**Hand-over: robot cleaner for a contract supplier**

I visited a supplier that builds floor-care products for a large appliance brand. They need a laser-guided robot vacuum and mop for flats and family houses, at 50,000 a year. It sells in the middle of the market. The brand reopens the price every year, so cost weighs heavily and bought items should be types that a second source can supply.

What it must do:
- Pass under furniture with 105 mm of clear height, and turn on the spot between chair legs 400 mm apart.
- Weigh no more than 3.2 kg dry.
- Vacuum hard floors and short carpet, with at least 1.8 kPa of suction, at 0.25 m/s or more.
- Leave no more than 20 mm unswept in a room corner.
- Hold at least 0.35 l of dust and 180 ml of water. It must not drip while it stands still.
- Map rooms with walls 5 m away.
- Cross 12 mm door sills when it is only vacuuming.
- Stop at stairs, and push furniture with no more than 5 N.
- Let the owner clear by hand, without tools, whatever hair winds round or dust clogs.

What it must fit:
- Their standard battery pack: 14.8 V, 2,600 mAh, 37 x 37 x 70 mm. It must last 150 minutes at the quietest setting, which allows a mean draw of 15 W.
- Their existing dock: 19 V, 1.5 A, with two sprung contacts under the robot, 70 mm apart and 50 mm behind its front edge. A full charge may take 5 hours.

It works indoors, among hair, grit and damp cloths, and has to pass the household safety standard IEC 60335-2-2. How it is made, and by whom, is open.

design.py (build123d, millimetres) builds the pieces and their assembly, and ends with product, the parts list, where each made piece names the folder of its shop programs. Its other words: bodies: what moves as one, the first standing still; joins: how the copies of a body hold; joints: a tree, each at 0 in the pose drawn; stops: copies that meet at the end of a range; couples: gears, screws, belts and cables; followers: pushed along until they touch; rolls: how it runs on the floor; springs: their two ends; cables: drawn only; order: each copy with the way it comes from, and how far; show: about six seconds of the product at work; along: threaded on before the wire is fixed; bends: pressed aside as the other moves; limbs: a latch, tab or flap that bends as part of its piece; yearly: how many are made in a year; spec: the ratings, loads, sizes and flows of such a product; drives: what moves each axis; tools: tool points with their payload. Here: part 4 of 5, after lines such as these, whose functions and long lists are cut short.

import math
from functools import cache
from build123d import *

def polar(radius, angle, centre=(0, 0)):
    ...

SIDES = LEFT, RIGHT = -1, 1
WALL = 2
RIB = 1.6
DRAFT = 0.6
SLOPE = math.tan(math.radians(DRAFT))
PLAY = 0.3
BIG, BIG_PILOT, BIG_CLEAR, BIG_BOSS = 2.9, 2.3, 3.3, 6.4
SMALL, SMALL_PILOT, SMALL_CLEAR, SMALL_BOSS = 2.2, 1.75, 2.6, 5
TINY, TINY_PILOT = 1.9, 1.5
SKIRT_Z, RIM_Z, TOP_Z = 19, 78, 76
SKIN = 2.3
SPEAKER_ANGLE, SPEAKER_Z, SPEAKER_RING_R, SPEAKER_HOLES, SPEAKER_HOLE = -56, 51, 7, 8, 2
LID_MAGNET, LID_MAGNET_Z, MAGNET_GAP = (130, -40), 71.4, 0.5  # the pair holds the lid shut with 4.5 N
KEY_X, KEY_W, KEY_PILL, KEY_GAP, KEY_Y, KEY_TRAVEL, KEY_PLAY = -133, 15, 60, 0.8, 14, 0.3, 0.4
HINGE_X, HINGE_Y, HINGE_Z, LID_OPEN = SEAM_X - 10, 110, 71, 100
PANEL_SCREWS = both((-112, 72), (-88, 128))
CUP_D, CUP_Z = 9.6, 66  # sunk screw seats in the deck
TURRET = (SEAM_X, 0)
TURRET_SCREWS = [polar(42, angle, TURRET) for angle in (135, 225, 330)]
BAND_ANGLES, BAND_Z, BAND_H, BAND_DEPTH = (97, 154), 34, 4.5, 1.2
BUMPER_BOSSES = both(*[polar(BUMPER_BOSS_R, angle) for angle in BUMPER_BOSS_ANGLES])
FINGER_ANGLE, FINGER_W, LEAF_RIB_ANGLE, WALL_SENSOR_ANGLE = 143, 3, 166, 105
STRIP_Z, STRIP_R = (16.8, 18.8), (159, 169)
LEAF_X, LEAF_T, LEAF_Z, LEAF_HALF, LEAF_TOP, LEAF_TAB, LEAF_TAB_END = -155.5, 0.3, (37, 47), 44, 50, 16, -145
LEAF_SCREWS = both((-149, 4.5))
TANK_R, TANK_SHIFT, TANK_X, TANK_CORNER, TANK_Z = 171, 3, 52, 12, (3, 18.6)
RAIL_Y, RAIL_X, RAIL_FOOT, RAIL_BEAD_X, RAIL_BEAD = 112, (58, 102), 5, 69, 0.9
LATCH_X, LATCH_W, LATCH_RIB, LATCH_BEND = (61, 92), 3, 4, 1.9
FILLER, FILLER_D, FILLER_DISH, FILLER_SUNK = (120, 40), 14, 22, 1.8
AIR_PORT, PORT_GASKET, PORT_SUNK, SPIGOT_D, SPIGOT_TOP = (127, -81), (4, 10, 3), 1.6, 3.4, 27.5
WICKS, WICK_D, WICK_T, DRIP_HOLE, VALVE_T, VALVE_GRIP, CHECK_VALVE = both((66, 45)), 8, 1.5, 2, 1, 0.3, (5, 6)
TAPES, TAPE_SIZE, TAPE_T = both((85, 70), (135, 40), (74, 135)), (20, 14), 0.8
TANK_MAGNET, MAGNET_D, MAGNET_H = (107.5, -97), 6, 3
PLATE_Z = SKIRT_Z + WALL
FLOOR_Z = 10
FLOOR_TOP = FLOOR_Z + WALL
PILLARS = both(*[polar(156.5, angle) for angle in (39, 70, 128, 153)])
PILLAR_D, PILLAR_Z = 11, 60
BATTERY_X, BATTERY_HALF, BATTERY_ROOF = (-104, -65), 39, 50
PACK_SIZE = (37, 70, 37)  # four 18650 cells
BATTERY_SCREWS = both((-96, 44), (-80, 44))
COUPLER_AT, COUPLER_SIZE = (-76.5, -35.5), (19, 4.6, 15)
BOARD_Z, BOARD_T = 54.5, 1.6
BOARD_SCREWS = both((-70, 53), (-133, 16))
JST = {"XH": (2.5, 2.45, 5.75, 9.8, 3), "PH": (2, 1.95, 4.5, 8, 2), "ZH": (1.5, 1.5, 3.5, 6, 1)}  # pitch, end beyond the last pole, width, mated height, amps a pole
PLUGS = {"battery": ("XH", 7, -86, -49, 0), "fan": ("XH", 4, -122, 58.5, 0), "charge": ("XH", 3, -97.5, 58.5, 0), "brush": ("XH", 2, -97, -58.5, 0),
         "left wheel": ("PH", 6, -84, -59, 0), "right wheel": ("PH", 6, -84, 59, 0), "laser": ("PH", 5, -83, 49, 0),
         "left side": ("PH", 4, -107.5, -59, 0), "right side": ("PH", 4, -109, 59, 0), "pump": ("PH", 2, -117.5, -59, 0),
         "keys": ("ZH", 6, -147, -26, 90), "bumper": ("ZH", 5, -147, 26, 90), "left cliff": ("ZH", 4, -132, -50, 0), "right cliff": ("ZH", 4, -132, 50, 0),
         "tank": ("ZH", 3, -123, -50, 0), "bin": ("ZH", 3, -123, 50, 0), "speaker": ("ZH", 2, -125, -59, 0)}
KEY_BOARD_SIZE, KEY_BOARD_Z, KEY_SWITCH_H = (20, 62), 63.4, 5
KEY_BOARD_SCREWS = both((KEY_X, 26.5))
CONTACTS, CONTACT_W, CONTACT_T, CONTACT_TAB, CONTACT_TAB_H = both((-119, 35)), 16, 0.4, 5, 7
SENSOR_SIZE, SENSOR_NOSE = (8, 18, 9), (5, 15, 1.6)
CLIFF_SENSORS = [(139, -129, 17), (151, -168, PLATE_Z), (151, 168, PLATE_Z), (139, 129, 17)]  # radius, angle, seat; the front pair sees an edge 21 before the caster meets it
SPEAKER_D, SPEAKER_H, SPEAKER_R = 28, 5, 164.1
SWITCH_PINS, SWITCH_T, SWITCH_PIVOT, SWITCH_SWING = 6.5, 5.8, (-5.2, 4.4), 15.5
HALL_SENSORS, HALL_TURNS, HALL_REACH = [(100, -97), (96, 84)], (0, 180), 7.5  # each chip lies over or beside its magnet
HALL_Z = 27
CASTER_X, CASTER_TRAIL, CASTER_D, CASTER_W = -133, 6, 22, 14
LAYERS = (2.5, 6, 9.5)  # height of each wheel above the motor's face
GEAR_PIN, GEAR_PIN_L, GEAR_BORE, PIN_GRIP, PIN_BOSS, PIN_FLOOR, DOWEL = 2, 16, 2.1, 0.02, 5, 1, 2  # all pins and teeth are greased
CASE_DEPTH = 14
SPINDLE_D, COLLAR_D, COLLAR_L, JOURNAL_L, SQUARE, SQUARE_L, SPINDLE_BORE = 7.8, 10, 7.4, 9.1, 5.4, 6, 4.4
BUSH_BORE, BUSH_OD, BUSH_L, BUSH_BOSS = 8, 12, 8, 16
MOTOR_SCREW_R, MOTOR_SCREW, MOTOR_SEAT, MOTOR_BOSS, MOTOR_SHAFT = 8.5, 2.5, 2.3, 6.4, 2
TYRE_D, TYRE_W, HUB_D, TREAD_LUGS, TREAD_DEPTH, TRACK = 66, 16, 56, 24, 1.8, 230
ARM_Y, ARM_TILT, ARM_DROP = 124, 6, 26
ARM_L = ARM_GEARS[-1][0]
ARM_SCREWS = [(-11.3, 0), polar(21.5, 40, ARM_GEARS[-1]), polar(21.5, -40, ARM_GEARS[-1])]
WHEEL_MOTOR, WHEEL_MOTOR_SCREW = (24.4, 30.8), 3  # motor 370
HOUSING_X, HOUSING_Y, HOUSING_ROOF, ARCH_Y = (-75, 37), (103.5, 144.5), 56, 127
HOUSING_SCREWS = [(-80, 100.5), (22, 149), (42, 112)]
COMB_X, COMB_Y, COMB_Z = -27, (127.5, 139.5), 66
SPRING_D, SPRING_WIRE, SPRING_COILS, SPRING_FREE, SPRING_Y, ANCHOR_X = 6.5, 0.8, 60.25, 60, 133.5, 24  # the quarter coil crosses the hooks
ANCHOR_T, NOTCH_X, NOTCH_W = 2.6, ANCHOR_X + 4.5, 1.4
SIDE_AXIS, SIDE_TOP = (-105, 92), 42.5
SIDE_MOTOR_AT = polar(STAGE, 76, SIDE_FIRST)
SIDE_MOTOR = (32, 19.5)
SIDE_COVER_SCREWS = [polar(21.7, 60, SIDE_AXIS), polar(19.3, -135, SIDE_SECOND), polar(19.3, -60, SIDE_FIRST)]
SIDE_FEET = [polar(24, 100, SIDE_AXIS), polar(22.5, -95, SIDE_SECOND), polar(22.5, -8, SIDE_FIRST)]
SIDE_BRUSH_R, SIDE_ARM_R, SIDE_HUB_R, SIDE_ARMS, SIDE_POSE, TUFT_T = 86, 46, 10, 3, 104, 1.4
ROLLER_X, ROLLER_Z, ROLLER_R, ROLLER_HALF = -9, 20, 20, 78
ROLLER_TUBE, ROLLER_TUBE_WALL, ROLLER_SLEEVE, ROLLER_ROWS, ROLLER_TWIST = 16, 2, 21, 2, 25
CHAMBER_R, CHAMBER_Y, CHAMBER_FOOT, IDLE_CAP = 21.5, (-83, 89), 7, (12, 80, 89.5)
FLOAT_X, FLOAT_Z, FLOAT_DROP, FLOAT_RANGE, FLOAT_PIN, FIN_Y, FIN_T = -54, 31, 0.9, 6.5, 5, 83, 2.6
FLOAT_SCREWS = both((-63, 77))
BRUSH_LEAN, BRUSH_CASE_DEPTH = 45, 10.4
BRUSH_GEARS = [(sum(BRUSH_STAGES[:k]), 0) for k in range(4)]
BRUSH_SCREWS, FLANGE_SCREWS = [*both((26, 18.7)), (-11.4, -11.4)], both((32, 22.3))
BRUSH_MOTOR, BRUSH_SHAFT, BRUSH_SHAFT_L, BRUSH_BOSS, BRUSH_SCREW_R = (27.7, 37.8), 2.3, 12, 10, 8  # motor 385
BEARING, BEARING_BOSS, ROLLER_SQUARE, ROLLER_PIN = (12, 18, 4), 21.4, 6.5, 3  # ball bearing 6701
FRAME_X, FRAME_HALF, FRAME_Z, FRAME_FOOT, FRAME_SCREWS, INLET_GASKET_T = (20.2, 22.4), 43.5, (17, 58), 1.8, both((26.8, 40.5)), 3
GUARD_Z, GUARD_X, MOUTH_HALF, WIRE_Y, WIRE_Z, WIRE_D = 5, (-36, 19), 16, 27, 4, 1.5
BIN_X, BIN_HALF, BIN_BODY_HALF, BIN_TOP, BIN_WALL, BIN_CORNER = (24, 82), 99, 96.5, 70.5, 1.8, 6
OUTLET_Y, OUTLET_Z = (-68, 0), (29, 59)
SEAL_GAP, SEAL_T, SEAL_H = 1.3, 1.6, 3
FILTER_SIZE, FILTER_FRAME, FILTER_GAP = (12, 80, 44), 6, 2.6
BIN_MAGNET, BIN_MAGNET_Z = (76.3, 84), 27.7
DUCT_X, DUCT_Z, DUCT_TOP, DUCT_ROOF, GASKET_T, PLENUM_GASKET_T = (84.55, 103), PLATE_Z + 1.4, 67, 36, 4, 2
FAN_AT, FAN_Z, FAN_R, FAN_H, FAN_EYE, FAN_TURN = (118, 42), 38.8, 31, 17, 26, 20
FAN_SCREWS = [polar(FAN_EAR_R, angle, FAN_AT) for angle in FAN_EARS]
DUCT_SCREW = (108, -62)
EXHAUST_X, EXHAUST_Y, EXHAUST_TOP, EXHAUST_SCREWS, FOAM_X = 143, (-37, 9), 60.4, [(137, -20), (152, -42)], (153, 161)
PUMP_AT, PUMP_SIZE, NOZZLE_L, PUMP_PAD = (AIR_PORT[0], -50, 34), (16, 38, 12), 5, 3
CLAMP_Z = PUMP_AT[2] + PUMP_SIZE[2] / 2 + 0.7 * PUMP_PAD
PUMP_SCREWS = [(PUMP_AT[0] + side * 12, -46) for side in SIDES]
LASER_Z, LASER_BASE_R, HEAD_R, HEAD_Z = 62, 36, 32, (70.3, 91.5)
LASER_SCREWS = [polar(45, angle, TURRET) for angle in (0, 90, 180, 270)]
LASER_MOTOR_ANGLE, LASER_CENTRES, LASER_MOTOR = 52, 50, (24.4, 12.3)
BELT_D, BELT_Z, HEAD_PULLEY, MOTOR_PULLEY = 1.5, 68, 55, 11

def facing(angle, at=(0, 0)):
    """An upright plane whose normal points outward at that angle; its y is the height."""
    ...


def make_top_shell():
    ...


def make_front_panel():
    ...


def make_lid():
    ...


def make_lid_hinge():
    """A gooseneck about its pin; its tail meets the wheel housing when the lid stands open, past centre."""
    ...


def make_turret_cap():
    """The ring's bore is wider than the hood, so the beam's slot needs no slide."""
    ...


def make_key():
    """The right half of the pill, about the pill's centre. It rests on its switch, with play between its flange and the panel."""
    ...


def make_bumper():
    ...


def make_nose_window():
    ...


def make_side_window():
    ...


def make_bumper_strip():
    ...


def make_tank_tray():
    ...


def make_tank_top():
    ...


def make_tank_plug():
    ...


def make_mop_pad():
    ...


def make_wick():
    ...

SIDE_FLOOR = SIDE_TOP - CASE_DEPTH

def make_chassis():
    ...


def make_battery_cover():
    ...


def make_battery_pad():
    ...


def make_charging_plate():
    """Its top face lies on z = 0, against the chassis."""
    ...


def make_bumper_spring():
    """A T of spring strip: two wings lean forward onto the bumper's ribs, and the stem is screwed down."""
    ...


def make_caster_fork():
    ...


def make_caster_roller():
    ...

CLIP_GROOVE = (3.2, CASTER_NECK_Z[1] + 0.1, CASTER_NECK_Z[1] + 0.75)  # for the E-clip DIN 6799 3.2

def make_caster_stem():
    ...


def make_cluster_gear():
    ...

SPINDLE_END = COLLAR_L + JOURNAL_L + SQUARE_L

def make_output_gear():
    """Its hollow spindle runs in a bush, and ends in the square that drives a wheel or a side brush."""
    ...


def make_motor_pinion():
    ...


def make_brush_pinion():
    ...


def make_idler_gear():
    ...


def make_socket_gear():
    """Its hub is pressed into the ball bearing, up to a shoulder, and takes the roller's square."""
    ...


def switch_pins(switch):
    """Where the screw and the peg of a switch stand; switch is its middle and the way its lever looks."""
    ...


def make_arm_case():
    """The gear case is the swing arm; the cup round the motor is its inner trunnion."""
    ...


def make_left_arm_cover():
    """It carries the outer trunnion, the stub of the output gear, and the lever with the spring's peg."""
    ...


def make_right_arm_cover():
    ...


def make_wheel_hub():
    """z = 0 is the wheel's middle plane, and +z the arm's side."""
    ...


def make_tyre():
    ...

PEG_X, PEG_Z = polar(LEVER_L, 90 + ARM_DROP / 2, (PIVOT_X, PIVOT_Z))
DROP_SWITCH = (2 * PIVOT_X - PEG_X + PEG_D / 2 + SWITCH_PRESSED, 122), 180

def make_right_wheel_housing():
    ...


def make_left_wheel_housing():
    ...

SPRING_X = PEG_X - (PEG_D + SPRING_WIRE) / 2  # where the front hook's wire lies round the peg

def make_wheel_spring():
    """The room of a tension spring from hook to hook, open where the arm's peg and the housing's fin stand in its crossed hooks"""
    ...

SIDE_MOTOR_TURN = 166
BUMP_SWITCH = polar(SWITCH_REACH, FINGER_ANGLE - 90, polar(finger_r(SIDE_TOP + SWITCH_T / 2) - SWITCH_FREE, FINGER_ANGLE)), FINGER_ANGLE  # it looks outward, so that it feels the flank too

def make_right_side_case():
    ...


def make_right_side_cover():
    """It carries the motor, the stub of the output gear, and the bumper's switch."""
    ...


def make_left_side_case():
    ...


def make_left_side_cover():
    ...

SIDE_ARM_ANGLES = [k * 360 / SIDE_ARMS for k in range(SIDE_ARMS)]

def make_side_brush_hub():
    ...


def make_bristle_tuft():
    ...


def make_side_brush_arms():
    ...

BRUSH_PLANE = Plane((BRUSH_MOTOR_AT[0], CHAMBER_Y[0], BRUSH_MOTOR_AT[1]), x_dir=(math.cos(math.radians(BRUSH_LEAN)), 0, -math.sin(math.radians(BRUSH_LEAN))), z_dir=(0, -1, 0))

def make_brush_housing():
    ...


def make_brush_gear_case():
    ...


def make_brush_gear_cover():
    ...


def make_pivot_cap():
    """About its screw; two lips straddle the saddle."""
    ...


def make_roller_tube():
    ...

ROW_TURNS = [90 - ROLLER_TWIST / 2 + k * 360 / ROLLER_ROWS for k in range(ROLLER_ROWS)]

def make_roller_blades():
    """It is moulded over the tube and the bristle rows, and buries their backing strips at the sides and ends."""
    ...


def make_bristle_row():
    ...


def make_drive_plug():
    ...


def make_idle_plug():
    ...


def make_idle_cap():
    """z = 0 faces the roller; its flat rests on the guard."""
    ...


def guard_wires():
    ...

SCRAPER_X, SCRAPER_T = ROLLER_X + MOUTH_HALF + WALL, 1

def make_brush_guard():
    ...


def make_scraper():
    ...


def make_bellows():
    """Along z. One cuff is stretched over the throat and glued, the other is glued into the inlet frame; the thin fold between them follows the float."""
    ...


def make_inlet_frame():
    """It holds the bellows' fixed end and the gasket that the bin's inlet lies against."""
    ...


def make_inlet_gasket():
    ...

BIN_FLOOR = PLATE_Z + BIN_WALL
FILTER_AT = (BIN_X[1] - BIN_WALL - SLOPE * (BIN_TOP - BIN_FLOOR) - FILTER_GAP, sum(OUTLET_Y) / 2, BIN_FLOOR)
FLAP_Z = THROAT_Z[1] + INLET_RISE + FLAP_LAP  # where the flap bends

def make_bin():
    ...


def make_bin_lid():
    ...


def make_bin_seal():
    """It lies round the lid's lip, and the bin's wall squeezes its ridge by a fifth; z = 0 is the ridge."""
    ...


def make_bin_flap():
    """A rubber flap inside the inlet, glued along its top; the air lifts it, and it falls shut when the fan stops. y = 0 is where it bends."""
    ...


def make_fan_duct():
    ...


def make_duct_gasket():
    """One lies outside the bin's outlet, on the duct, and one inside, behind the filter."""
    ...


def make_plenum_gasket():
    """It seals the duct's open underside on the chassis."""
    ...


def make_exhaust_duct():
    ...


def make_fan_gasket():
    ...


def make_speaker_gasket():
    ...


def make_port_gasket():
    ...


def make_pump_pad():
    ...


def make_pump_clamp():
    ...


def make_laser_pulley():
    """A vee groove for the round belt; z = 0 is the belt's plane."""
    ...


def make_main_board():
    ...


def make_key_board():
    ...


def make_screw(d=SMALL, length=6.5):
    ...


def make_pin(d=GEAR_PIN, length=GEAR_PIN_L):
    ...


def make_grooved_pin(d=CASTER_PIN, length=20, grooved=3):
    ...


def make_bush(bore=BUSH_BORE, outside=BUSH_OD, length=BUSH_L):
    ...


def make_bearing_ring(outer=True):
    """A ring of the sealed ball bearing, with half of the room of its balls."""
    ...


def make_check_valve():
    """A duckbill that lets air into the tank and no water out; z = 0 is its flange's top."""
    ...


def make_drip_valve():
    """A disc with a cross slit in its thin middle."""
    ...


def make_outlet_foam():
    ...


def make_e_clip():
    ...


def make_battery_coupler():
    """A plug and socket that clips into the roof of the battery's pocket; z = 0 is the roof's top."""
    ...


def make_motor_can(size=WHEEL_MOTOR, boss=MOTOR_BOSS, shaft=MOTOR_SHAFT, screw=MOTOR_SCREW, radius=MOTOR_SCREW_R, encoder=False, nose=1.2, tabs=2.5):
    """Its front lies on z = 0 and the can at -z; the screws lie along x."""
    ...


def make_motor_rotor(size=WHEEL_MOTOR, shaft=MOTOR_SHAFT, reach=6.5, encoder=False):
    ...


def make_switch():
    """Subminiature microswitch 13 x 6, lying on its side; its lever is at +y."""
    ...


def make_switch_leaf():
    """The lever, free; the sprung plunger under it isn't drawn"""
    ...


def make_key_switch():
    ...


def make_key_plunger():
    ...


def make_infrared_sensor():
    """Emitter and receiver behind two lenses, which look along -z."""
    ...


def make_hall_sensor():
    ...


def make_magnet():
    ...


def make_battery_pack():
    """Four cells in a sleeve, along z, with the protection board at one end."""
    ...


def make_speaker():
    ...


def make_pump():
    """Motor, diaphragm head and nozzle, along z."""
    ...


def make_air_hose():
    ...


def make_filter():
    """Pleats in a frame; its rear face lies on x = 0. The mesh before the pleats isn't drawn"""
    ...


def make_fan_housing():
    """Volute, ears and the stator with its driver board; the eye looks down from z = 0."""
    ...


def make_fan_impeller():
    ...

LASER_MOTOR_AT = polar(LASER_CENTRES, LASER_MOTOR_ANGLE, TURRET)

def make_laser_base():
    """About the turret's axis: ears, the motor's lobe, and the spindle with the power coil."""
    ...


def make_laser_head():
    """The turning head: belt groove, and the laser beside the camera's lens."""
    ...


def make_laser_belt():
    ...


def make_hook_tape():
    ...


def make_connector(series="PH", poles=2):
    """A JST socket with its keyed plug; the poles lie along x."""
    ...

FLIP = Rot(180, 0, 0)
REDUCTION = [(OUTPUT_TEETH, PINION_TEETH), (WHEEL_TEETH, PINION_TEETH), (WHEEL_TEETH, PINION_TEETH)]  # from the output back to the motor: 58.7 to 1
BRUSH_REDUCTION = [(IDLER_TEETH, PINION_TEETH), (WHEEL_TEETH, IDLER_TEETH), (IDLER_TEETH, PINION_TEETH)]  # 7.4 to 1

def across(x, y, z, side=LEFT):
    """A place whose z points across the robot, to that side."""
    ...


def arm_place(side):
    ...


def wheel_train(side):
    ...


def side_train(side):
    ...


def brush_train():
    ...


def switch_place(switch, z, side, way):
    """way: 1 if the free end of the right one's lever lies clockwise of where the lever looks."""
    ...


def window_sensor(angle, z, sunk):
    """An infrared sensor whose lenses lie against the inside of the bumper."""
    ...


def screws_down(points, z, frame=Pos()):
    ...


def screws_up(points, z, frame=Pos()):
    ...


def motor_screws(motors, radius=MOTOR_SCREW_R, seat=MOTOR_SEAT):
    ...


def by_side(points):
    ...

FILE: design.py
def plugs(*names):
    return [Pos(x, y, BOARD_Z + BOARD_T) * Rot(0, 0, angle) * make_connector(series, poles) for series, poles, x, y, angle in map(PLUGS.get, names)]


ARMS = [arm_place(side) for side in SIDES]
TRAINS = [wheel_train(side) for side in SIDES] + [side_train(side) for side in SIDES]
BRUSH_TRAIN = brush_train()
WHEELS = [arm * Pos(ARM_L, 0, TRACK / 2 - ARM_Y) for arm in ARMS]
SIDE_BRUSHES = [Pos(SIDE_AXIS[0], side * SIDE_AXIS[1]) * Rot(0, 0, side * SIDE_POSE) for side in SIDES]
WHEEL_MOTORS = [arm * Rot(0, 0, 90) for arm in ARMS]
SIDE_MOTORS = [Pos(SIDE_MOTOR_AT[0], side * SIDE_MOTOR_AT[1], SIDE_TOP) * Rot(0, 0, side * SIDE_MOTOR_TURN) * FLIP for side in SIDES]
BRUSH_MOTOR_PLACE = Location(BRUSH_PLANE) * Rot(0, 0, 90)
LASER_MOTOR_PLACE = Pos(*LASER_MOTOR_AT, LASER_Z) * Rot(0, 0, LASER_MOTOR_ANGLE + 90)
ROLLER = across(ROLLER_X, 0, ROLLER_Z) * Rot(0, 0, -BRUSH_LEAN)
IDLE_END = Location(facing(90)) * Pos(-ROLLER_X, ROLLER_Z, IDLE_CAP[1])
CASTER_AXLE = across(CASTER_X + CASTER_TRAIL, 0, CASTER_D / 2)
SWITCH_SEATS = (DROP_SWITCH, HOUSING_ROOF, 1), (BUMP_SWITCH, SIDE_TOP, -1)
SWITCHES = [switch_place(switch, z, side, way) for switch, z, way in SWITCH_SEATS for side in SIDES]
SWITCH_SCREWS = [(x, side * y, z + SWITCH_T) for switch, z, way in SWITCH_SEATS for x, y in switch_pins(switch)[::way][:1] for side in SIDES]
BEARING_PLACE = Location(BRUSH_PLANE) * Pos(*BRUSH_GEARS[-1], WALL - BEARING[2])
OUTLET_PLACE = Pos(FILTER_AT[0] + FILTER_GAP, *FILTER_AT[1:]) * Rot(0, DRAFT, 0) * Location(facing(0)) * Pos(0, sum(OUTLET_Z) / 2 - BIN_FLOOR)
FLAP_PLACE = Pos(BIN_X[0] + BIN_WALL + SLOPE * (BIN_TOP - FLAP_Z), 0, FLAP_Z) * Rot(0, -DRAFT, 0) * Location(facing(0))
KEY_SWITCHES = [Pos(KEY_X, side * KEY_Y, KEY_BOARD_Z + BOARD_T) for side in SIDES]
SPEAKER_PLACE = Location(facing(SPEAKER_ANGLE)) * Pos(0, SPEAKER_Z, SPEAKER_R)
FAN_PLACE = Pos(*FAN_AT, FAN_Z) * Rot(0, 0, FAN_TURN)
SADDLE_Z = FLOAT_Z + FLOAT_PIN / 2 + 0.2
PACK_X = sum(BATTERY_X) / 2
DOCK_SENSOR_Z = 58

if __name__ == "__main__":
    short_small, long_small, short_big, long_big = make_screw(SMALL, 6.5), make_screw(SMALL, 9.5), make_screw(BIG, 9.5), make_screw(BIG, 13)
    assembly = Compound(children=[
        Pos() * make_chassis(),  # Chassis-1
        Pos() * make_top_shell(),  # Top shell-1

        *[place * short_big for place in screws_up(PILLARS, PILLAR_Z - WALL)],  # Shell screw
        Pos() * make_front_panel(),  # Front panel-1
        *[place * short_small for place in screws_up(PANEL_SCREWS, CUP_Z)],  # Panel screw
        Pos() * make_lid(),  # Lid-1
        *[across(HINGE_X, side * HINGE_Y, HINGE_Z) * make_lid_hinge() for side in SIDES],  # Lid hinge
        Pos(*TURRET) * make_turret_cap(),  # Turret cap-1
        *[place * short_small for place in screws_up(TURRET_SCREWS, CUP_Z)],  # Turret screw
        *[Pos(KEY_X, 0) * Rot(0, 0, angle) * make_key() for angle in (180, 0)],  # Key
        Pos(KEY_X, 0, KEY_BOARD_Z) * make_key_board(),  # Key board-1
        *[place * make_key_switch() for place in KEY_SWITCHES],  # Key switch
        *[place * make_key_plunger() for place in KEY_SWITCHES],  # Key plunger
        *[place * short_small for place in screws_up(KEY_BOARD_SCREWS, KEY_BOARD_Z)],  # Key board screw
        Pos(*TURRET) * make_laser_base(),  # Laser base-1
        Pos(*TURRET) * make_laser_head(),  # Laser head-1
        LASER_MOTOR_PLACE * make_motor_can(LASER_MOTOR, 6, screw=2),  # Laser motor-1
        LASER_MOTOR_PLACE * make_motor_rotor(LASER_MOTOR, reach=8),  # Laser rotor-1
        *[place * make_screw(2, 4) for place in motor_screws([LASER_MOTOR_PLACE], seat=WALL)],  # Laser motor screw
        Pos(*LASER_MOTOR_AT, BELT_Z) * make_laser_pulley(),  # Laser pulley-1
        Pos(*TURRET, BELT_Z) * make_laser_belt(),  # Laser belt-1
        *[place * short_small for place in screws_up(LASER_SCREWS, LASER_Z)],  # Laser screw
        Pos() * make_bumper(),  # Bumper-1
        Rot(0, 0, 180) * make_nose_window(),  # Nose window-1
        *[Rot(0, 0, side * sum(BAND_ANGLES) / 2) * make_side_window() for side in SIDES],  # Side window
        Pos() * make_bumper_strip(),  # Bumper strip-1
        *[place * long_small for place in screws_up(BUMPER_BOSSES, STRIP_Z[0])],  # Strip screw
        Pos() * make_bumper_spring(),  # Bumper spring-1
        *[place * short_small for place in screws_down(LEAF_SCREWS, LEAF_TOP + LEAF_T)],  # Spring screw
        window_sensor(WALL_SENSOR_ANGLE, BAND_Z, SKIN) * make_infrared_sensor(),  # Wall sensor-1
        window_sensor(180, DOCK_SENSOR_Z, BAND_DEPTH) * make_infrared_sensor(),  # Dock sensor-1
        *[Pos(*polar(radius, angle), seat) * Rot(0, 0, angle) * make_infrared_sensor() for radius, angle, seat in CLIFF_SENSORS],  # Cliff sensor
        *[Pos(*at, FLOOR_Z) * make_charging_plate() for at in CONTACTS],  # Charging plate
        Pos(CASTER_X, 0) * make_caster_fork(),  # Caster fork-1
        Pos(CASTER_X, 0) * make_caster_stem(),  # Caster stem-1
        Pos(CASTER_X, 0, CLIP_GROOVE[1]) * make_e_clip(),  # Caster clip-1
        CASTER_AXLE * make_caster_roller(),  # Caster roller-1
        CASTER_AXLE * Pos(0, 0, -10) * make_grooved_pin(),  # Caster pin-1
        *[arm * make_arm_case() for arm in ARMS],  # Arm case
        ARMS[0] * make_left_arm_cover(),  # Left arm cover-1
        ARMS[1] * make_right_arm_cover(),  # Right arm cover-1
        *[place * short_small for arm in ARMS for place in screws_down(ARM_SCREWS, CASE_DEPTH + WALL, arm)],  # Arm screw
        *[place * make_motor_can(screw=WHEEL_MOTOR_SCREW, encoder=True) for place in WHEEL_MOTORS],  # Wheel motor
        *[place * make_motor_rotor(encoder=True) for place in WHEEL_MOTORS],  # Wheel rotor
        *[place * make_screw(WHEEL_MOTOR_SCREW, 5) for place in motor_screws(WHEEL_MOTORS)],  # Wheel motor screw
        *[place * make_screw(MOTOR_SCREW, 5) for place in motor_screws(SIDE_MOTORS) + motor_screws([BRUSH_MOTOR_PLACE], BRUSH_SCREW_R)],  # Motor screw
        *[train[3] * make_motor_pinion() for train in TRAINS],  # Motor pinion
        *[place * make_cluster_gear() for place in [train[k] for train in TRAINS for k in (2, 1)] + [BRUSH_TRAIN[1]]],  # Cluster gear
        *[train[k] * Pos(0, 0, way * PIN_FLOOR - LAYERS[2 - k]) * make_pin() for train, way in zip(TRAINS, (-1, -1, 1, 1)) for k in (2, 1)],  # Gear pin
        *[train[0] * make_output_gear() for train in TRAINS],  # Output gear
        *[train[0] * Pos(0, 0, -COLLAR_L - 0.1 - BUSH_L) * make_bush() for train in TRAINS],  # Output bush
        *[place * make_wheel_hub() for place in WHEELS],  # Wheel hub
        *[place * make_tyre() for place in WHEELS],  # Tyre
        *[train[0] * Pos(0, 0, -SPINDLE_END - 1.5) * FLIP * short_big for train in TRAINS],  # Hub screw
        Pos() * make_left_wheel_housing(),  # Left wheel housing-1
        Pos() * make_right_wheel_housing(),  # Right wheel housing-1
        *[place * short_big for place in screws_down(by_side(HOUSING_SCREWS), PLATE_Z + 2.5)],  # Housing screw
        *[Pos(SPRING_X, side * SPRING_Y, PEG_Z) * Rot(0, 90, 0) * make_wheel_spring() for side in SIDES],  # Wheel spring
        *[place * make_switch() for place in SWITCHES],  # Microswitch
        *[place * make_switch_leaf() for place in SWITCHES],  # Switch leaf
        *[Pos(*at) * make_screw(TINY, 10) for at in SWITCH_SCREWS],  # Switch screw
        Pos() * make_left_side_case(),  # Left side case-1
        Pos() * make_right_side_case(),  # Right side case-1
        Pos() * make_left_side_cover(),  # Left side cover-1
        Pos() * make_right_side_cover(),  # Right side cover-1
        *[place * short_small for place in screws_down(by_side(SIDE_COVER_SCREWS), SIDE_TOP)],  # Side cover screw
        *[place * short_small for place in screws_down(by_side(SIDE_FEET), SIDE_FLOOR)],  # Side case screw
        *[place * make_motor_can(SIDE_MOTOR) for place in SIDE_MOTORS],  # Side motor
        *[place * make_motor_rotor(SIDE_MOTOR) for place in SIDE_MOTORS],  # Side rotor
        *[place * make_side_brush_hub() for place in SIDE_BRUSHES],  # Side brush hub
        *[place * make_side_brush_arms() for place in SIDE_BRUSHES],  # Side brush arms
        *[place * Rot(0, 0, angle) * make_bristle_tuft() for place in SIDE_BRUSHES for angle in SIDE_ARM_ANGLES],  # Bristle tuft
        Pos() * make_brush_housing(),  # Brush housing-1
        Location(BRUSH_PLANE) * make_brush_gear_case(),  # Brush gear case-1
        Location(BRUSH_PLANE) * make_brush_gear_cover(),  # Brush gear cover-1
        *[place * make_screw(SMALL, 8) for place in screws_down(FLANGE_SCREWS, WALL, Location(BRUSH_PLANE))],  # Flange screw
        *[place * short_small for place in screws_down(BRUSH_SCREWS, BRUSH_CASE_DEPTH + WALL, Location(BRUSH_PLANE))],  # Brush cover screw
        BRUSH_MOTOR_PLACE * make_motor_can(BRUSH_MOTOR, BRUSH_BOSS, BRUSH_SHAFT, radius=BRUSH_SCREW_R, nose=2, tabs=5),  # Brush motor-1
        BRUSH_MOTOR_PLACE * make_motor_rotor(BRUSH_MOTOR, BRUSH_SHAFT, BRUSH_SHAFT_L),  # Brush rotor-1
        BRUSH_TRAIN[3] * make_brush_pinion(),  # Brush pinion-1
        BRUSH_TRAIN[2] * make_idler_gear(),  # Idler gear-1
        BRUSH_TRAIN[0] * make_socket_gear(),  # Socket gear-1
        BEARING_PLACE * make_bearing_ring(),  # Roller bearing-1
        BEARING_PLACE * make_bearing_ring(outer=False),  # Roller bearing ring-1
        Location(BRUSH_PLANE) * Pos(*BRUSH_GEARS[1], PIN_FLOOR) * make_pin(GEAR_PIN, 10),  # Idler pin-1
        Location(BRUSH_PLANE) * Pos(*BRUSH_GEARS[2], -PIN_FLOOR) * make_pin(GEAR_PIN, 12),  # Brush gear pin-1
        *[Pos(*at, SADDLE_Z) * make_pivot_cap() for at in FLOAT_SCREWS],  # Pivot cap
        *[place * short_big for place in screws_down(FLOAT_SCREWS, SADDLE_Z + WALL)],  # Pivot screw
        Location(facing(0)) * make_bellows(),  # Bellows-1
        Pos() * make_inlet_frame(),  # Inlet frame-1
        Pos(FRAME_X[1], 0, FRAME_Z[0]) * Rot(0, -DRAFT, 0) * Location(facing(0)) * make_inlet_gasket(),  # Inlet gasket-1
        *[place * short_small for place in screws_down(FRAME_SCREWS, FRAME_Z[0] + FRAME_FOOT)],  # Frame screw
        ROLLER * make_roller_tube(),  # Roller tube-1
        ROLLER * make_roller_blades(),  # Roller blades-1
        *[ROLLER * Rot(0, 0, angle) * make_bristle_row() for angle in ROW_TURNS],  # Bristle row
        ROLLER * Pos(0, 0, ROLLER_HALF) * make_drive_plug(),  # Drive plug-1
        ROLLER * FLIP * Pos(0, 0, ROLLER_HALF) * make_idle_plug(),  # Idle plug-1
        ROLLER * FLIP * Pos(0, 0, ROLLER_HALF - 4.5) * make_grooved_pin(ROLLER_PIN, 12, 6),  # Roller pin-1
        IDLE_END * make_idle_cap(),  # Idle cap-1
        IDLE_END * make_bush(ROLLER_PIN + 0.02, 6, 4),  # Idle bush-1
        Pos() * make_brush_guard(),  # Brush guard-1
        *guard_wires(),  # Guard wire
        Location(facing(0)) * Pos(0, GUARD_Z / 2, SCRAPER_X) * make_scraper(),  # Scraper-1
        Pos() * make_bin(),  # Bin-1
        Pos() * make_bin_lid(),  # Bin lid-1
        Pos(0, 0, BIN_TOP - SEAL_H / 2) * make_bin_seal(),  # Bin seal-1
        FLAP_PLACE * make_bin_flap(),  # Bin flap-1
        Pos(*FILTER_AT) * make_filter(),  # Filter-1
        *[Pos(*at) * make_magnet() for at in ((*BIN_MAGNET, BIN_MAGNET_Z), (*TANK_MAGNET, TANK_Z[1] - WALL - MAGNET_H))],  # Magnet
        *[Pos(*LID_MAGNET, z) * make_magnet() for z in (LID_MAGNET_Z, LID_MAGNET_Z - MAGNET_GAP - MAGNET_H)],  # Lid magnet
        *[Pos(*at, HALL_Z) * Rot(0, 0, angle) * make_hall_sensor() for at, angle in zip(HALL_SENSORS, HALL_TURNS)],  # Hall sensor
        *[place * short_small for place in screws_down(HALL_SENSORS, HALL_Z + 1.2)],  # Sensor screw
        Pos() * make_fan_duct(),  # Fan duct-1
        Location(facing(0)) * Pos(sum(OUTLET_Y) / 2, sum(OUTLET_Z) / 2, DUCT_X[0] - GASKET_T) * make_duct_gasket(),  # Duct gasket-1
        OUTLET_PLACE * Pos(0, 0, -GASKET_T) * make_duct_gasket(),  # Duct gasket-2
        Pos(0, 0, DUCT_Z - PLENUM_GASKET_T) * make_plenum_gasket(),  # Plenum gasket-1
        Pos() * make_exhaust_duct(),  # Exhaust duct-1
        Pos() * make_outlet_foam(),  # Outlet foam-1
        *[place * short_big for place in screws_down([DUCT_SCREW, *EXHAUST_SCREWS], DUCT_ROOF)],  # Duct screw
        Pos(*FAN_AT, DUCT_ROOF) * make_fan_gasket(),  # Fan gasket-1
        FAN_PLACE * make_fan_housing(),  # Fan housing-1
        FAN_PLACE * make_fan_impeller(),  # Fan impeller-1
        *[place * long_big for place in screws_down(FAN_SCREWS, FAN_Z + WALL)],  # Fan screw
        across(*PUMP_AT) * make_pump(),  # Air pump-1
        Pos(PUMP_AT[0], PUMP_SCREWS[0][1], CLAMP_Z) * make_pump_clamp(),  # Pump clamp-1
        *[place * short_big for place in screws_down(PUMP_SCREWS, CLAMP_Z + WALL)],  # Pump screw
        Pos() * make_air_hose(),  # Air hose-1
        Pos(*AIR_PORT, SKIRT_Z + PORT_SUNK - PORT_GASKET[2]) * make_port_gasket(),  # Port gasket-1
        Pos(PUMP_AT[0], PUMP_SCREWS[0][1], CLAMP_Z - PUMP_PAD) * make_pump_pad(),  # Pump pad-1
        SPEAKER_PLACE * make_speaker(),  # Speaker-1
        SPEAKER_PLACE * make_speaker_gasket(),  # Speaker gasket-1
        Pos(0, 0, BOARD_Z) * make_main_board(),  # Main board-1
        *[place * short_big for place in screws_down(BOARD_SCREWS, BOARD_Z + BOARD_T)],  # Board screw
        *plugs("battery"),  # Battery plug
        *plugs("fan"),  # Fan plug
        *plugs("charge"),  # Charge plug
        *plugs("brush"),  # Brush plug
        *plugs("left wheel", "right wheel"),  # Wheel plug
        *plugs("laser"),  # Laser plug
        *plugs("left side", "right side"),  # Side plug
        *plugs("pump"),  # Pump plug
        *plugs("keys"),  # Keys plug
        *plugs("bumper"),  # Bumper plug
        *plugs("left cliff", "right cliff"),  # Cliff plug
        *plugs("tank", "bin"),  # Sensor plug
        *plugs("speaker"),  # Speaker plug
        across(PACK_X, BATTERY_HALF - 0.7, FLOOR_TOP + PACK_SIZE[2] / 2) * make_battery_pack(),  # Battery pack-1
        Pos(*COUPLER_AT, BATTERY_ROOF + WALL) * make_battery_coupler(),  # Battery coupler-1
        Pos(PACK_X, 3, BATTERY_ROOF - 1.5) * make_battery_pad(),  # Battery pad-1
        Pos() * make_battery_cover(),  # Battery cover-1
        *[place * short_small for place in screws_up(BATTERY_SCREWS, FLOOR_Z + 0.8 - RIB)],  # Battery screw
        Pos() * make_tank_tray(),  # Tank tray-1
        Pos() * make_tank_top(),  # Tank top-1
        Pos(*FILLER) * make_tank_plug(),  # Tank plug-1
        Pos(*AIR_PORT, TANK_Z[1] - WALL) * make_check_valve(),  # Check valve-1
        *[Pos(*at, TANK_Z[0] + WICK_T) * make_drip_valve() for at in WICKS],  # Drip valve
        *[Pos(*at, TANK_Z[0]) * make_wick() for at in WICKS],  # Wick
        *[Pos(*at, TANK_Z[0]) * make_hook_tape() for at in TAPES],  # Hook tape
        Pos() * make_mop_pad(),  # Mop pad-1
    ])


# ---------------------------------------------------------------- the product

UP, DOWN, BACK, AHEAD = [0, 0, 1], [0, 0, -1], [1, 0, 0], [-1, 0, 0]
HANDS = {LEFT: "left", RIGHT: "right"}
BLACK, GREY, WHITE, BLUE = "#2e2e30 plastic", "dark grey plastic", "white plastic", "#2f7fd0 plastic"


def copies(name, count, first=1):
    return [f"{name}-{k}" for k in range(first, first + count)]


def nth(name, index, each=1):
    """The copies that belong to one of several like units."""
    return copies(name, each, index * each + 1)


def made(name, material, finish, **more):
    return {name: {"folder": name.lower().replace(" ", "_"), "material": material, "finish": finish, **more}}


def bought(names, what, **more):
    return {name: {"bought": what, **more} for name in names.split(", ")}


def motor(kind, what, grams, screw=MOTOR_SCREW, radius=MOTOR_SCREW_R):
    threads = [{"male": False, "d": screw, "pitch": {2: 0.4, 2.5: 0.45, 3: 0.5}[screw], "from": [side * radius, 0, 0], "to": [side * radius, 0, -3.3]} for side in SIDES]
    return bought(f"{kind} motor", what, finish="zinc steel", grams=round(0.65 * grams), threads=threads) | bought(f"{kind} rotor", what, finish="steel", grams=round(0.35 * grams))


def hinge(name, on, place, axis, **more):
    return {"name": name, "type": "hinge", "on": on, "moves": name, "at": list(place.position) if isinstance(place, Location) else list(place), "axis": list(axis), **more}


def slide(name, on, at, axis, travel, **more):
    return {"name": name, "type": "slide", "on": on, "moves": name, "at": list(at), "axis": axis, "range": [0, travel], **more}


def put(names, way=None, travel=40, **more):
    return {"put": [names] if isinstance(names, str) else names} | ({"from": way, "travel": travel} if way else {}) | more


def group(name, *steps):
    return {"group": name, "steps": list(steps)}


def each(names, way, travel=40):
    return [put(name, way, travel) for name in names]


def joined(names, to, how):
    return [[name, to, how] for name in names]


def gear_train(names, gears, stages, on, places, axis):
    """Hinges and couples of a train, from its output back to its motor."""
    joints = [hinge(name, on, place, axis) for name, place in zip(names, places)]
    couples = [{"follows": names[k + 1], "drive": names[k], "ratio": -a / b, "between": [gears[k + 1], gears[k]]} for k, (a, b) in enumerate(stages)]
    return {"joints": joints, "couples": couples}


def gearbox(index, name, kind, on, case, axis):
    """What the wheels' and the side brushes' gearboxes share."""
    unit = index % 2
    (output,), (first, second), (pinion,), (bush,) = nth("Output gear", index), nth("Cluster gear", index, 2), nth("Motor pinion", index), nth("Output bush", index)
    can, rotor, pins = f"{kind} motor-{unit + 1}", f"{kind} rotor-{unit + 1}", nth("Gear pin", index, 2)
    names = [name, f"{name} second gear", f"{name} first gear", f"{name} rotor"]
    return gear_train(names, [output, second, first, pinion], REDUCTION, on, TRAINS[index], axis) | {
        "bodies": {names[1]: [second], names[2]: [first], names[3]: [rotor, pinion]},
        "joins": [[pinion, rotor, "press"], *joined([bush, *pins], case, "press")],
        "output": output, "first": first, "second": second, "pinion": pinion, "bush": bush, "motor": [can, rotor],
        "pins": pins, "motor screws": nth("Wheel motor screw" if kind == "Wheel" else "Motor screw", unit, 2), "hub screw": f"Hub screw-{index + 1}"}


def switch_lever(index, name, presser):
    """A microswitch's lever, which its own spring holds against what presses it."""
    leaf, pivot = f"Switch leaf-{index + 1}", SWITCHES[index] * Pos(*SWITCH_PIVOT, SWITCH_T / 2)
    return {"bodies": {name: [leaf]}, "joints": [hinge(name, "frame", pivot, -pivot.z_axis.direction, range=[0, SWITCH_SWING + 0.5])],
            "followers": [{"joint": name, "between": [leaf, presser], "toward": -1}]}


def wheel_module(side):
    n, hand, out, inward = SIDES.index(side), HANDS[side], [0, side, 0], [0, -side, 0]
    arm, wheel, case, cover, housing = f"{hand} arm", f"{hand} wheel", f"Arm case-{n + 1}", f"{hand.title()} arm cover-1", f"{hand.title()} wheel housing-1"
    hub, tyre, spring, switch = f"Wheel hub-{n + 1}", f"Tyre-{n + 1}", f"Wheel spring-{n + 1}", [f"Microswitch-{n + 1}", f"Switch leaf-{n + 1}"]
    box = gearbox(n, wheel, "Wheel", arm, case, [0, -1, 0])
    return {
        "bodies": {arm: [case, cover, box["motor"][0], box["bush"], *box["pins"], *box["motor screws"], *nth("Arm screw", n, 3)], wheel: [box["output"], hub, tyre, box["hub screw"]], **box["bodies"]},
        "joins": box["joins"] + [[tyre, hub, "overmould"]],
        "joints": [hinge(arm, "frame", ARMS[n], [0, 1, 0], range=[0, ARM_DROP], lifted=True), *box["joints"]],
        "couples": box["couples"],
        "stops": [{"joint": arm, "at": 0, "between": [case, housing]}, {"joint": arm, "at": ARM_DROP, "between": [cover, housing]}],
        "springs": [{"copy": spring, "from": [arm, [SPRING_X, side * SPRING_Y, PEG_Z]], "to": ["frame", [NOTCH_X, side * SPRING_Y, PEG_Z]]}],
        "drives": [{"joint": wheel, "by": box["motor"], "rated": 0.2, "peak": 0.42, "speed": 520}],
        "order": [group(f"{hand} tyre", put(hub), put(tyre, out)),
                  group(f"{hand} wheel module", put(case), put([box["bush"], *box["pins"]], out), put(box["motor"], inward), put(box["motor screws"], out),
                        *each([box["pinion"], box["first"], box["second"], box["output"], cover], out), put(nth("Arm screw", n, 3), out), put(f"@{hand} tyre", inward), put(box["hub screw"], inward)),
                  put(f"@{hand} wheel module", UP, 90), put(housing, UP, 70), put(nth("Housing screw", n, 3), UP, 60), put(switch, UP, 20), put(f"Switch screw-{n + 1}", UP, 20), put(spring, UP, 20)]}


def side_drive(side):
    n, hand = SIDES.index(side), HANDS[side]
    brush, case, cover = f"{hand} side brush", f"{hand.title()} side case-1", f"{hand.title()} side cover-1"
    hub, arms, tufts, switch = f"Side brush hub-{n + 1}", f"Side brush arms-{n + 1}", nth("Bristle tuft", n, SIDE_ARMS), [f"Microswitch-{n + 3}", f"Switch leaf-{n + 3}"]
    box = gearbox(n + 2, brush, "Side", "frame", case, [0, 0, side])
    return {
        "bodies": {brush: [box["output"], hub, arms, *tufts, box["hub screw"]], **box["bodies"]},
        "joins": box["joins"] + [[arms, insert, "overmould"] for insert in (hub, *tufts)],
        "joints": box["joints"],
        "couples": box["couples"],
        "drives": [{"joint": brush, "by": box["motor"], "rated": 0.04, "peak": 0.25, "speed": 850}],
        "order": [group(f"{hand} side motor", put(cover), put(box["motor"], UP), put(box["motor screws"], DOWN), put(box["pinion"], DOWN), put(switch, UP), put(f"Switch screw-{n + 3}", UP)),
                  group(f"{hand} side drive", put(case), put([box["bush"], *box["pins"]], UP), *each([box["output"], box["second"], box["first"], f"@{hand} side motor"], UP),
                        put(nth("Side cover screw", n, 3), UP)),
                  put(f"@{hand} side drive", UP, 70), put(nth("Side case screw", n, 3), UP, 50)],
        "last": [group(brush, put([hub, *tufts]), put(arms, UP)), put(f"@{brush}", DOWN, 20), put(box["hub screw"], DOWN, 20)]}


def brush_unit():
    left, right, motor_screws = [0, -1, 0], [0, 1, 0], nth("Motor screw", 2, 2)
    rows, wires, pins = copies("Bristle row", ROLLER_ROWS), copies("Guard wire", 2), ["Idler pin-1", "Brush gear pin-1"]
    names = ["roller", "brush cluster", "brush idler", "brush rotor"]
    train = gear_train(names, ["Socket gear-1", "Cluster gear-9", "Idler gear-1", "Brush pinion-1"], BRUSH_REDUCTION, "brush float", BRUSH_TRAIN, left)
    return {
        "bodies": {"brush float": ["Brush housing-1", "Brush gear case-1", "Brush gear cover-1", "Brush motor-1", "Roller bearing-1", "Idle cap-1", "Idle bush-1", "Brush guard-1", "Scraper-1",
                                   *wires, *pins, *motor_screws, *copies("Flange screw", 2), *copies("Brush cover screw", 3)],
                   "roller": ["Socket gear-1", "Roller bearing ring-1", "Roller tube-1", "Roller blades-1", "Drive plug-1", "Idle plug-1", "Roller pin-1", *rows],  # the socket gear stays in its case when the roller comes out
                   "brush cluster": ["Cluster gear-9"], "brush idler": ["Idler gear-1"], "brush rotor": ["Brush rotor-1", "Brush pinion-1"]},
        "joins": [["Brush pinion-1", "Brush rotor-1", "press"], *joined(["Roller bearing-1", *pins], "Brush gear case-1", "press"), ["Socket gear-1", "Roller bearing ring-1", "press"],
                  *[["Roller blades-1", insert, "overmould"] for insert in ("Roller tube-1", *rows)], *joined(rows, "Roller tube-1", "glue"), *joined(["Drive plug-1", "Idle plug-1"], "Roller tube-1", "glue"),
                  ["Roller pin-1", "Idle plug-1", "press"], ["Idle bush-1", "Idle cap-1", "press"], ["Brush guard-1", "Brush housing-1", "snap"],
                  *[["Brush guard-1", wire, "overmould"] for wire in wires], ["Scraper-1", "Brush guard-1", "glue"], *joined(["Bellows-1", "Inlet gasket-1"], "Inlet frame-1", "glue")],
        "bends": [["Bellows-1", "Brush housing-1"]],
        "joints": [hinge("brush float", "frame", (FLOAT_X, 0, FLOAT_Z), left, range=[-FLOAT_DROP, FLOAT_RANGE], holds_by="load", lifted=True), *train["joints"]],
        "couples": train["couples"],
        "stops": [{"joint": "brush float", "at": -FLOAT_DROP, "between": ["Brush housing-1", "Chassis-1"]}, {"joint": "brush float", "at": FLOAT_RANGE, "between": ["Brush housing-1", "Top shell-1"]}],
        "drives": [{"joint": "roller", "by": ["Brush motor-1", "Brush rotor-1"], "rated": 0.04, "peak": 0.12, "speed": 7200}],
        "order": [group("brush drive", put("Brush gear case-1"), put(pins, left), put(["Roller bearing-1", "Roller bearing ring-1"], left), put(["Brush motor-1", "Brush rotor-1"], right), put(motor_screws, left),
                        *each(["Brush pinion-1", "Socket gear-1", "Cluster gear-9", "Idler gear-1", "Brush gear cover-1"], left), put(copies("Brush cover screw", 3), left)),
                  group("inlet", put("Inlet frame-1"), put("Bellows-1", AHEAD), put("Inlet gasket-1", BACK)),
                  group("brush unit", put("Brush housing-1"), put("@brush drive", left, 60), put(copies("Flange screw", 2), left), put("@inlet", BACK)),
                  put("@brush unit", UP, 90), put(copies("Pivot cap", 2), path=[[0, 0, 2], [-9, 0, 0], [0, 0, 50]]), put(copies("Pivot screw", 2), UP, 50), put(copies("Frame screw", 2), UP, 60),
                  group("idle cap", put("Idle cap-1"), put("Idle bush-1", left)),
                  group("roller", put("Roller tube-1"), *[put(row, list((ROLLER * Rot(0, 0, angle + ROLLER_TWIST / 2)).x_axis.direction)) for row, angle in zip(rows, ROW_TURNS)], put("Roller blades-1", right, 170),
                        put("Drive plug-1", left), put("Idle plug-1", right), put("Roller pin-1", right), put("@idle cap", right)),
                  put("@roller", path=[[0, 6.6, 0], [0, 0, -50]]),
                  group("guard", put(wires), put("Brush guard-1", UP), put("Scraper-1", DOWN)), put("@guard", DOWN)]}


LEAD_D, BATTERY_LEAD_D, LEAD_BEND = 1, 1.3, 4
PAIR, PLUS, MINUS = {"red": 0.5, "black": -0.5}, {"red": 0}, {"black": 0}  # how many diameters each core lies off the lead's middle; the signal cores aren't drawn


def cores_along(points, ways, across, body="frame", cores=PAIR, d=LEAD_D):
    """The cores of a flat lead, side by side; its last point lies on body."""
    stations = []
    for on, point, heading in zip(["frame"] * (len(points) - 1) + [body], map(Vector, points), [Vector(way).normalized() for way in ways]):
        across = (across - heading * across.dot(heading)).normalized()
        stations.append((on, point, heading, across))
    return [{"d": d, "finish": f"{colour} plastic", "through": [[on, list(point + across * aside * d), list(heading)] for on, point, heading, across in stations]} for colour, aside in cores.items()]

def lead(plug, way, end_way, body="frame", cores=PAIR, d=LEAD_D):
    """A lead that rises from its plug on the main board and bends over under the deck."""
    series, _, x, y, _ = PLUGS[plug]
    start, way = Vector(x, y, BOARD_Z + BOARD_T + JST[series][3]), [Vector(point) for point in way]
    level = Vector(way[0].X - start.X, way[0].Y - start.Y).normalized()
    points = [start, start + (level + Vector(UP)) * LEAD_BEND, *way]
    ways = [UP, level] + [(b - p).normalized() + (p - a).normalized() for a, p, b in zip(points[1:], way, way[1:])] + [end_way]
    return cores_along(points, ways, level.cross(Vector(UP)), body, cores, d)


def sided(side, points):
    return [(x, side * y, z) for x, y, z in points]


OVER_HOUSING = [(-100, 63.5, 69.3), (-80, 70, 69.3), (-62, 88, 68.5), (-44, 105, 67), (-29, 116, 66.5), *[(COMB_X, y, COMB_Z) for y in COMB_Y]]
TO_REAR = OVER_HOUSING + [(-24, 147, 64), (-8, 149, 60), (24, 147, 59), (44, 134, 58), (76, 119, 56)]
TO_PLATES = [(-110, 64, 69.3), (-123, 66, 68), (-130, 68, 58), (-129, 64, 40)]
SERVICE_LOOP = [(-66, 58, 67), (-45, 62, 62), (-27, 66, 58), (-22, 77, 58), (-33, 84, 58), (-50, 76, 59)]  # slack, so that the leads are plugged in while the top shell is held 100 above its seat
KEYS_LOOP = [(-143, -37, 67), (-131, -39, 68), (-120.5, -31, 68), (-119.5, 0, 68), (-120.5, 31, 68), (-132, 37, 68.5), (-145, 32, 69), (-151, 14, 68.5), (-148.5, 2.5, 66.8)]


def on_sensor(index):
    radius, angle, seat = CLIFF_SENSORS[index]
    return *polar(radius, angle), seat + SENSOR_SIZE[2]


def side_leads(side):
    hand = HANDS[side]
    return [*lead(f"{hand} wheel", sided(side, [(-68, 70, 66), (-64.5, 79, 54), (-66.5, 83, 42), (-65, 84.5, 34), (-64, 90.7, 30)]), [0, side, 0], f"{hand} arm"),
            *lead(f"{hand} wheel", sided(side, [(-67, 84, 68.8), (-56, 100, 67), (-42, 108, 64), (-30, 116, 61), (DROP_SWITCH[0][0] + 5, DROP_SWITCH[0][1], 59)]), AHEAD),
            *lead(f"{hand} side", sided(side, [(-99.4, 79, 69.4), (-96.4, 86.5, 64.5)]), [0, side * 0.3, -1]),
            *lead(f"{hand} side", sided(side, [(-106, 76, 62), (-108, 86, 50), (*polar(-5, FINGER_ANGLE, BUMP_SWITCH[0]), 45.4)]), [*polar(1, side * FINGER_ANGLE), 0]),
            *lead(f"{hand} cliff", sided(side, [(-135, 63, 62), (-137, 61, 50), (-144, 42, 41), on_sensor(2)]), DOWN),
            *lead(f"{hand} cliff", sided(side, [(-124, 70, 68), (-117, 86, 61), (-105, 100, 52), (-91, 105.5, 47), (-86.5, 109.5, 38), on_sensor(3)]), DOWN)]


UNITS = [wheel_module(LEFT), wheel_module(RIGHT), brush_unit(), side_drive(LEFT), side_drive(RIGHT),
         *[switch_lever(n, f"{hand} drop switch", f"{hand.title()} arm cover-1") for n, hand in enumerate(HANDS.values())],
         *[switch_lever(n + 2, f"{hand} bumper switch", "Bumper-1") for n, hand in enumerate(HANDS.values())]]


def gathered(key):
    return [item for unit in UNITS for item in unit.get(key, [])]


def latch(side):
    """The sprung finger of the tank that clicks behind the bead of a rail."""
    inner = RAIL_Y - 1 - PLAY - RAIL_BEAD
    ys = sorted([side * (inner - LATCH_W - 0.5), side * (inner + 1.4)])
    return {"name": f"{HANDS[side]} latch", "of": "Tank top-1", "box": [[LATCH_X[0] - 0.5, ys[0], TANK_Z[1] - WALL - LATCH_RIB - 0.1], [LATCH_X[1] - 0.5, ys[1], TANK_Z[1] + 0.1]],
            "at": [LATCH_X[1], side * (inner - LATCH_W / 2), TANK_Z[1] - WALL / 2], "axis": [0, 0, side], "range": [0, LATCH_BEND]}


PLUG_KINDS = {"Battery": ["battery"], "Fan": ["fan"], "Charge": ["charge"], "Brush": ["brush"], "Wheel": ["left wheel", "right wheel"], "Laser": ["laser"], "Side": ["left side", "right side"], "Pump": ["pump"],
              "Keys": ["keys"], "Bumper": ["bumper"], "Cliff": ["left cliff", "right cliff"], "Sensor": ["tank", "bin"], "Speaker": ["speaker"]}
PLUG_COPIES = [copy for kind, leads in PLUG_KINDS.items() for copy in copies(f"{kind} plug", len(leads))]


def bought_plug(series, poles, *_):
    return {"bought": f"JST {series} header with plug, {poles} poles, {JST[series][4]} A a pole", "finish": WHITE, "grams": round(poles * JST[series][0] ** 2 / 40, 1)}


product = {
    "name": "Laser-guided robot vacuum and mop",
    "yearly": 50000,
    "pieces": {
        **made("Chassis", "PC-ABS V0", GREY), **made("Top shell", "ABS", BLACK), **made("Front panel", "ABS", BLACK), **made("Lid", "PC-ABS", BLACK), **made("Lid hinge", "PC-ABS", BLACK),
        **made("Turret cap", "PC-ABS", BLACK), **made("Key", "PC", "#3c3c3e plastic"), **made("Bumper", "PC-ABS", BLACK), **made("Bumper strip", "ABS", BLACK),
        **made("Nose window", "PC", "black plastic"), **made("Side window", "PC", "black plastic"), **made("Bumper spring", "stainless spring steel 301", "stainless steel", flexible=True),
        **made("Battery cover", "ABS V0", GREY), **made("Battery pad", "foam", "black rubber"), **made("Charging plate", "brass C260", "nickel"),
        **made("Caster fork", "acetal (POM)", GREY), **made("Caster roller", "acetal (POM)", WHITE), **made("Caster stem", "cold-heading steel C10C", "zinc steel"),
        **made("Arm case", "ABS", GREY), **made("Left arm cover", "PA6", GREY), **made("Right arm cover", "PA6", GREY),
        **made("Left wheel housing", "ABS", GREY), **made("Right wheel housing", "ABS", GREY), **made("Wheel spring", "spring steel", "zinc steel"),
        **made("Wheel hub", "ABS", GREY), **made("Tyre", "TPU", "black rubber"),
        **made("Motor pinion", "acetal (POM)", WHITE), **made("Cluster gear", "acetal (POM)", WHITE), **made("Output gear", "acetal (POM)", WHITE),
        **made("Brush pinion", "acetal (POM)", WHITE), **made("Idler gear", "acetal (POM)", WHITE), **made("Socket gear", "acetal (POM)", WHITE),
        **made("Left side case", "ABS", GREY), **made("Right side case", "ABS", GREY), **made("Left side cover", "PA6", GREY), **made("Right side cover", "PA6", GREY),
        **made("Side brush hub", "ABS", BLACK), **made("Side brush arms", "TPE", "black rubber"),
        **made("Brush housing", "ABS", GREY), **made("Brush gear case", "PA6", GREY), **made("Brush gear cover", "ABS", GREY), **made("Pivot cap", "ABS", GREY),
        **made("Roller tube", "ABS", GREY), **made("Roller blades", "TPE", "grey rubber"), **made("Drive plug", "ABS", GREY), **made("Idle plug", "ABS", GREY),
        **made("Idle cap", "ABS", GREY), **made("Brush guard", "ABS", GREY), **made("Scraper", "rubber EPDM", "black rubber"), **made("Bellows", "TPE", "black rubber"),
        **made("Bin", "ABS", "clear"), **made("Bin lid", "ABS", "clear"), **made("Bin seal", "rubber NBR", "black rubber"), **made("Bin flap", "rubber EPDM", "black rubber"),
        **made("Inlet frame", "ABS", GREY), **made("Fan duct", "ABS", GREY), **made("Exhaust duct", "ABS", GREY), **made("Pump clamp", "ABS", GREY), **made("Laser pulley", "acetal (POM)", WHITE),
        **made("Duct gasket", "foam", "black rubber"), **made("Fan gasket", "foam", "black rubber"), **made("Speaker gasket", "foam", "black rubber"),
        **made("Inlet gasket", "foam", "black rubber"), **made("Plenum gasket", "foam", "black rubber"),
        **made("Port gasket", "foam", "black rubber"), **made("Pump pad", "foam", "black rubber"),
        **made("Tank tray", "PC", BLUE), **made("Tank top", "PC", BLUE), **made("Tank plug", "silicone", "white rubber"), **made("Wick", "felt", WHITE), **made("Mop pad", "fabric", "#a9c8e8 plastic"),
        **made("Main board", "FR4", "green plastic"), **made("Key board", "FR4", "green plastic"),
        **motor("Wheel", "brushed DC motor 370, 12 V, 6500 rpm, stall 18 mN m at 1.23 A, knurled shaft, with magnetic encoder", 56, screw=WHEEL_MOTOR_SCREW),
        **motor("Side", "brushed DC motor 500, 12 V, 8400 rpm, knurled shaft", 45),
        **motor("Brush", "brushed DC motor 385, 12 V, 9500 rpm, knurled shaft", 75, radius=BRUSH_SCREW_R),
        **motor("Laser", "brushed DC motor 300, 6 V, 5000 rpm, knurled shaft", 22, screw=2),
        "Laser base": {"bought": "triangulating laser scanner, 5 V 1.5 W, 6 m", "finish": "black plastic", "grams": 70},
        "Laser head": {"bought": "triangulating laser scanner, 5 V 1.5 W, 6 m", "finish": "black plastic", "grams": 75},
        "Fan housing": {"bought": "brushless blower motor 14.4 V 25 W, 2 kPa, with driver", "finish": "black plastic", "grams": 78},
        "Fan impeller": {"bought": "brushless blower motor 14.4 V 25 W, 2 kPa, with driver", "finish": "black plastic", "grams": 30},
        "Microswitch": {"bought": "subminiature microswitch with lever, 13 x 6, 3 A", "finish": "black plastic", "grams": 0.7},
        "Switch leaf": {"bought": "subminiature microswitch with lever, 13 x 6, 3 A", "finish": "stainless steel", "material": "spring steel", "grams": 0.1},
        **bought("Key switch, Key plunger", "tact switch 6 x 6 x 5, 1.6 N", finish="black plastic", grams=0.15),
        **bought("Battery pack", "lithium-ion pack 14.8 V 2600 mAh, four 18650 cells with protection board and thermistor", finish="blue plastic", grams=200),
        **bought("Air pump", "diaphragm air pump 5 V 0.8 W", finish=WHITE, grams=15),
        **bought("Air hose", "silicone hose 3 x 5", finish="white rubber", material="silicone", grams=0.4),
        **bought("Speaker", "mylar loudspeaker 28 mm, 8 ohm, 1 W", finish="black plastic", grams=5),
        **bought("Cliff sensor, Wall sensor", "infrared reflex sensor 3.3 V", finish="black plastic", grams=2),
        **bought("Dock sensor", "infrared receiver 38 kHz 3.3 V", finish="black plastic", grams=2),
        **bought("Hall sensor", "Hall switch module 3.3 V, 2 mT, either pole", finish="green plastic", grams=0.6),
        **{f"{kind} plug": bought_plug(*PLUGS[leads[0]]) for kind, leads in PLUG_KINDS.items()},
        **bought("Battery coupler", "keyed wire-to-wire plug and socket with panel clips, 7 poles, 3 A a pole", finish=WHITE, material="PA6", grams=1.5),
        **bought("Filter", "pleated filter cassette E11 with mesh pre-filter, 80 x 44 x 12", finish=WHITE, grams=12),
        **bought("Outlet foam", "open-cell filter foam 30 ppi, 42 x 37 x 8", finish="black rubber", material="foam", grams=0.4),
        **bought("Check valve", "silicone duckbill check valve 5 x 6", finish="white rubber", material="silicone", grams=0.1),
        **bought("Drip valve", "silicone cross-slit valve 8 x 1, opens at 1 kPa", finish="white rubber", material="silicone", grams=0.05),
        **bought("Roller bearing, Roller bearing ring", "sealed ball bearing 6701-2RS, 12 x 18 x 4", finish="steel", material="steel", grams=1.6),
        **bought("Laser belt", "round drive belt 63 x 1.5 mm", finish="black rubber", material="rubber", grams=0.4),
        **bought("Bristle tuft", "nylon bristle tuft", finish="black plastic", material="PA6", grams=0.2, flexible=True),
        **bought("Bristle row", "nylon strip brush on a 6 mm backing, 12 high", finish="black plastic", material="PA6", grams=3),
        **bought("Hook tape", "self-adhesive hook tape 20 x 14", finish="black plastic", material="PA6", grams=0.1),
        **bought("Guard wire", "stainless wire 1.5 x 35", finish="stainless steel", material="stainless steel 304", grams=0.5),
        **bought("Output bush", "sintered bronze bush 8 x 12 x 8", finish="bronze", material="sintered bronze", grams=3.3),
        **bought("Idle bush", "sintered bronze bush 3 x 6 x 4", finish="bronze", material="sintered bronze", grams=0.6),
        **bought("Gear pin", "ISO2338 2x16"), **bought("Brush gear pin", "ISO2338 2x12"), **bought("Idler pin", "ISO2338 2x10"),
        **bought("Caster pin", "steel pin 3 x 20, grooved at one end", finish="steel", material="steel", grams=1.1),
        **bought("Roller pin", "steel pin 3 x 12, grooved over half its length", finish="steel", material="steel", grams=0.7),
        **bought("Caster clip", "DIN6799 3.2"), **bought("Magnet, Lid magnet", "MAGNET 6x3"),
        **bought("Wheel motor screw", "ISO7045 M3x5"), **bought("Motor screw", "ISO7045 M2.5x5"), **bought("Laser motor screw", "ISO7045 M2x4"),  # all with a locking patch
        **bought("Switch screw", "TAPPING 1.9x10"), **bought("Flange screw", "TAPPING 2.2x8"),
        **bought("Panel screw, Turret screw, Key board screw, Laser screw, Spring screw, Arm screw, Side cover screw, Side case screw, Brush cover screw, Sensor screw, Battery screw, Frame screw", "TAPPING 2.2x6.5"),
        **bought("Strip screw", "TAPPING 2.2x9.5"), **bought("Fan screw", "TAPPING 2.9x13"),
        **bought("Shell screw, Hub screw, Housing screw, Pivot screw, Duct screw, Pump screw, Board screw", "TAPPING 2.9x9.5")},
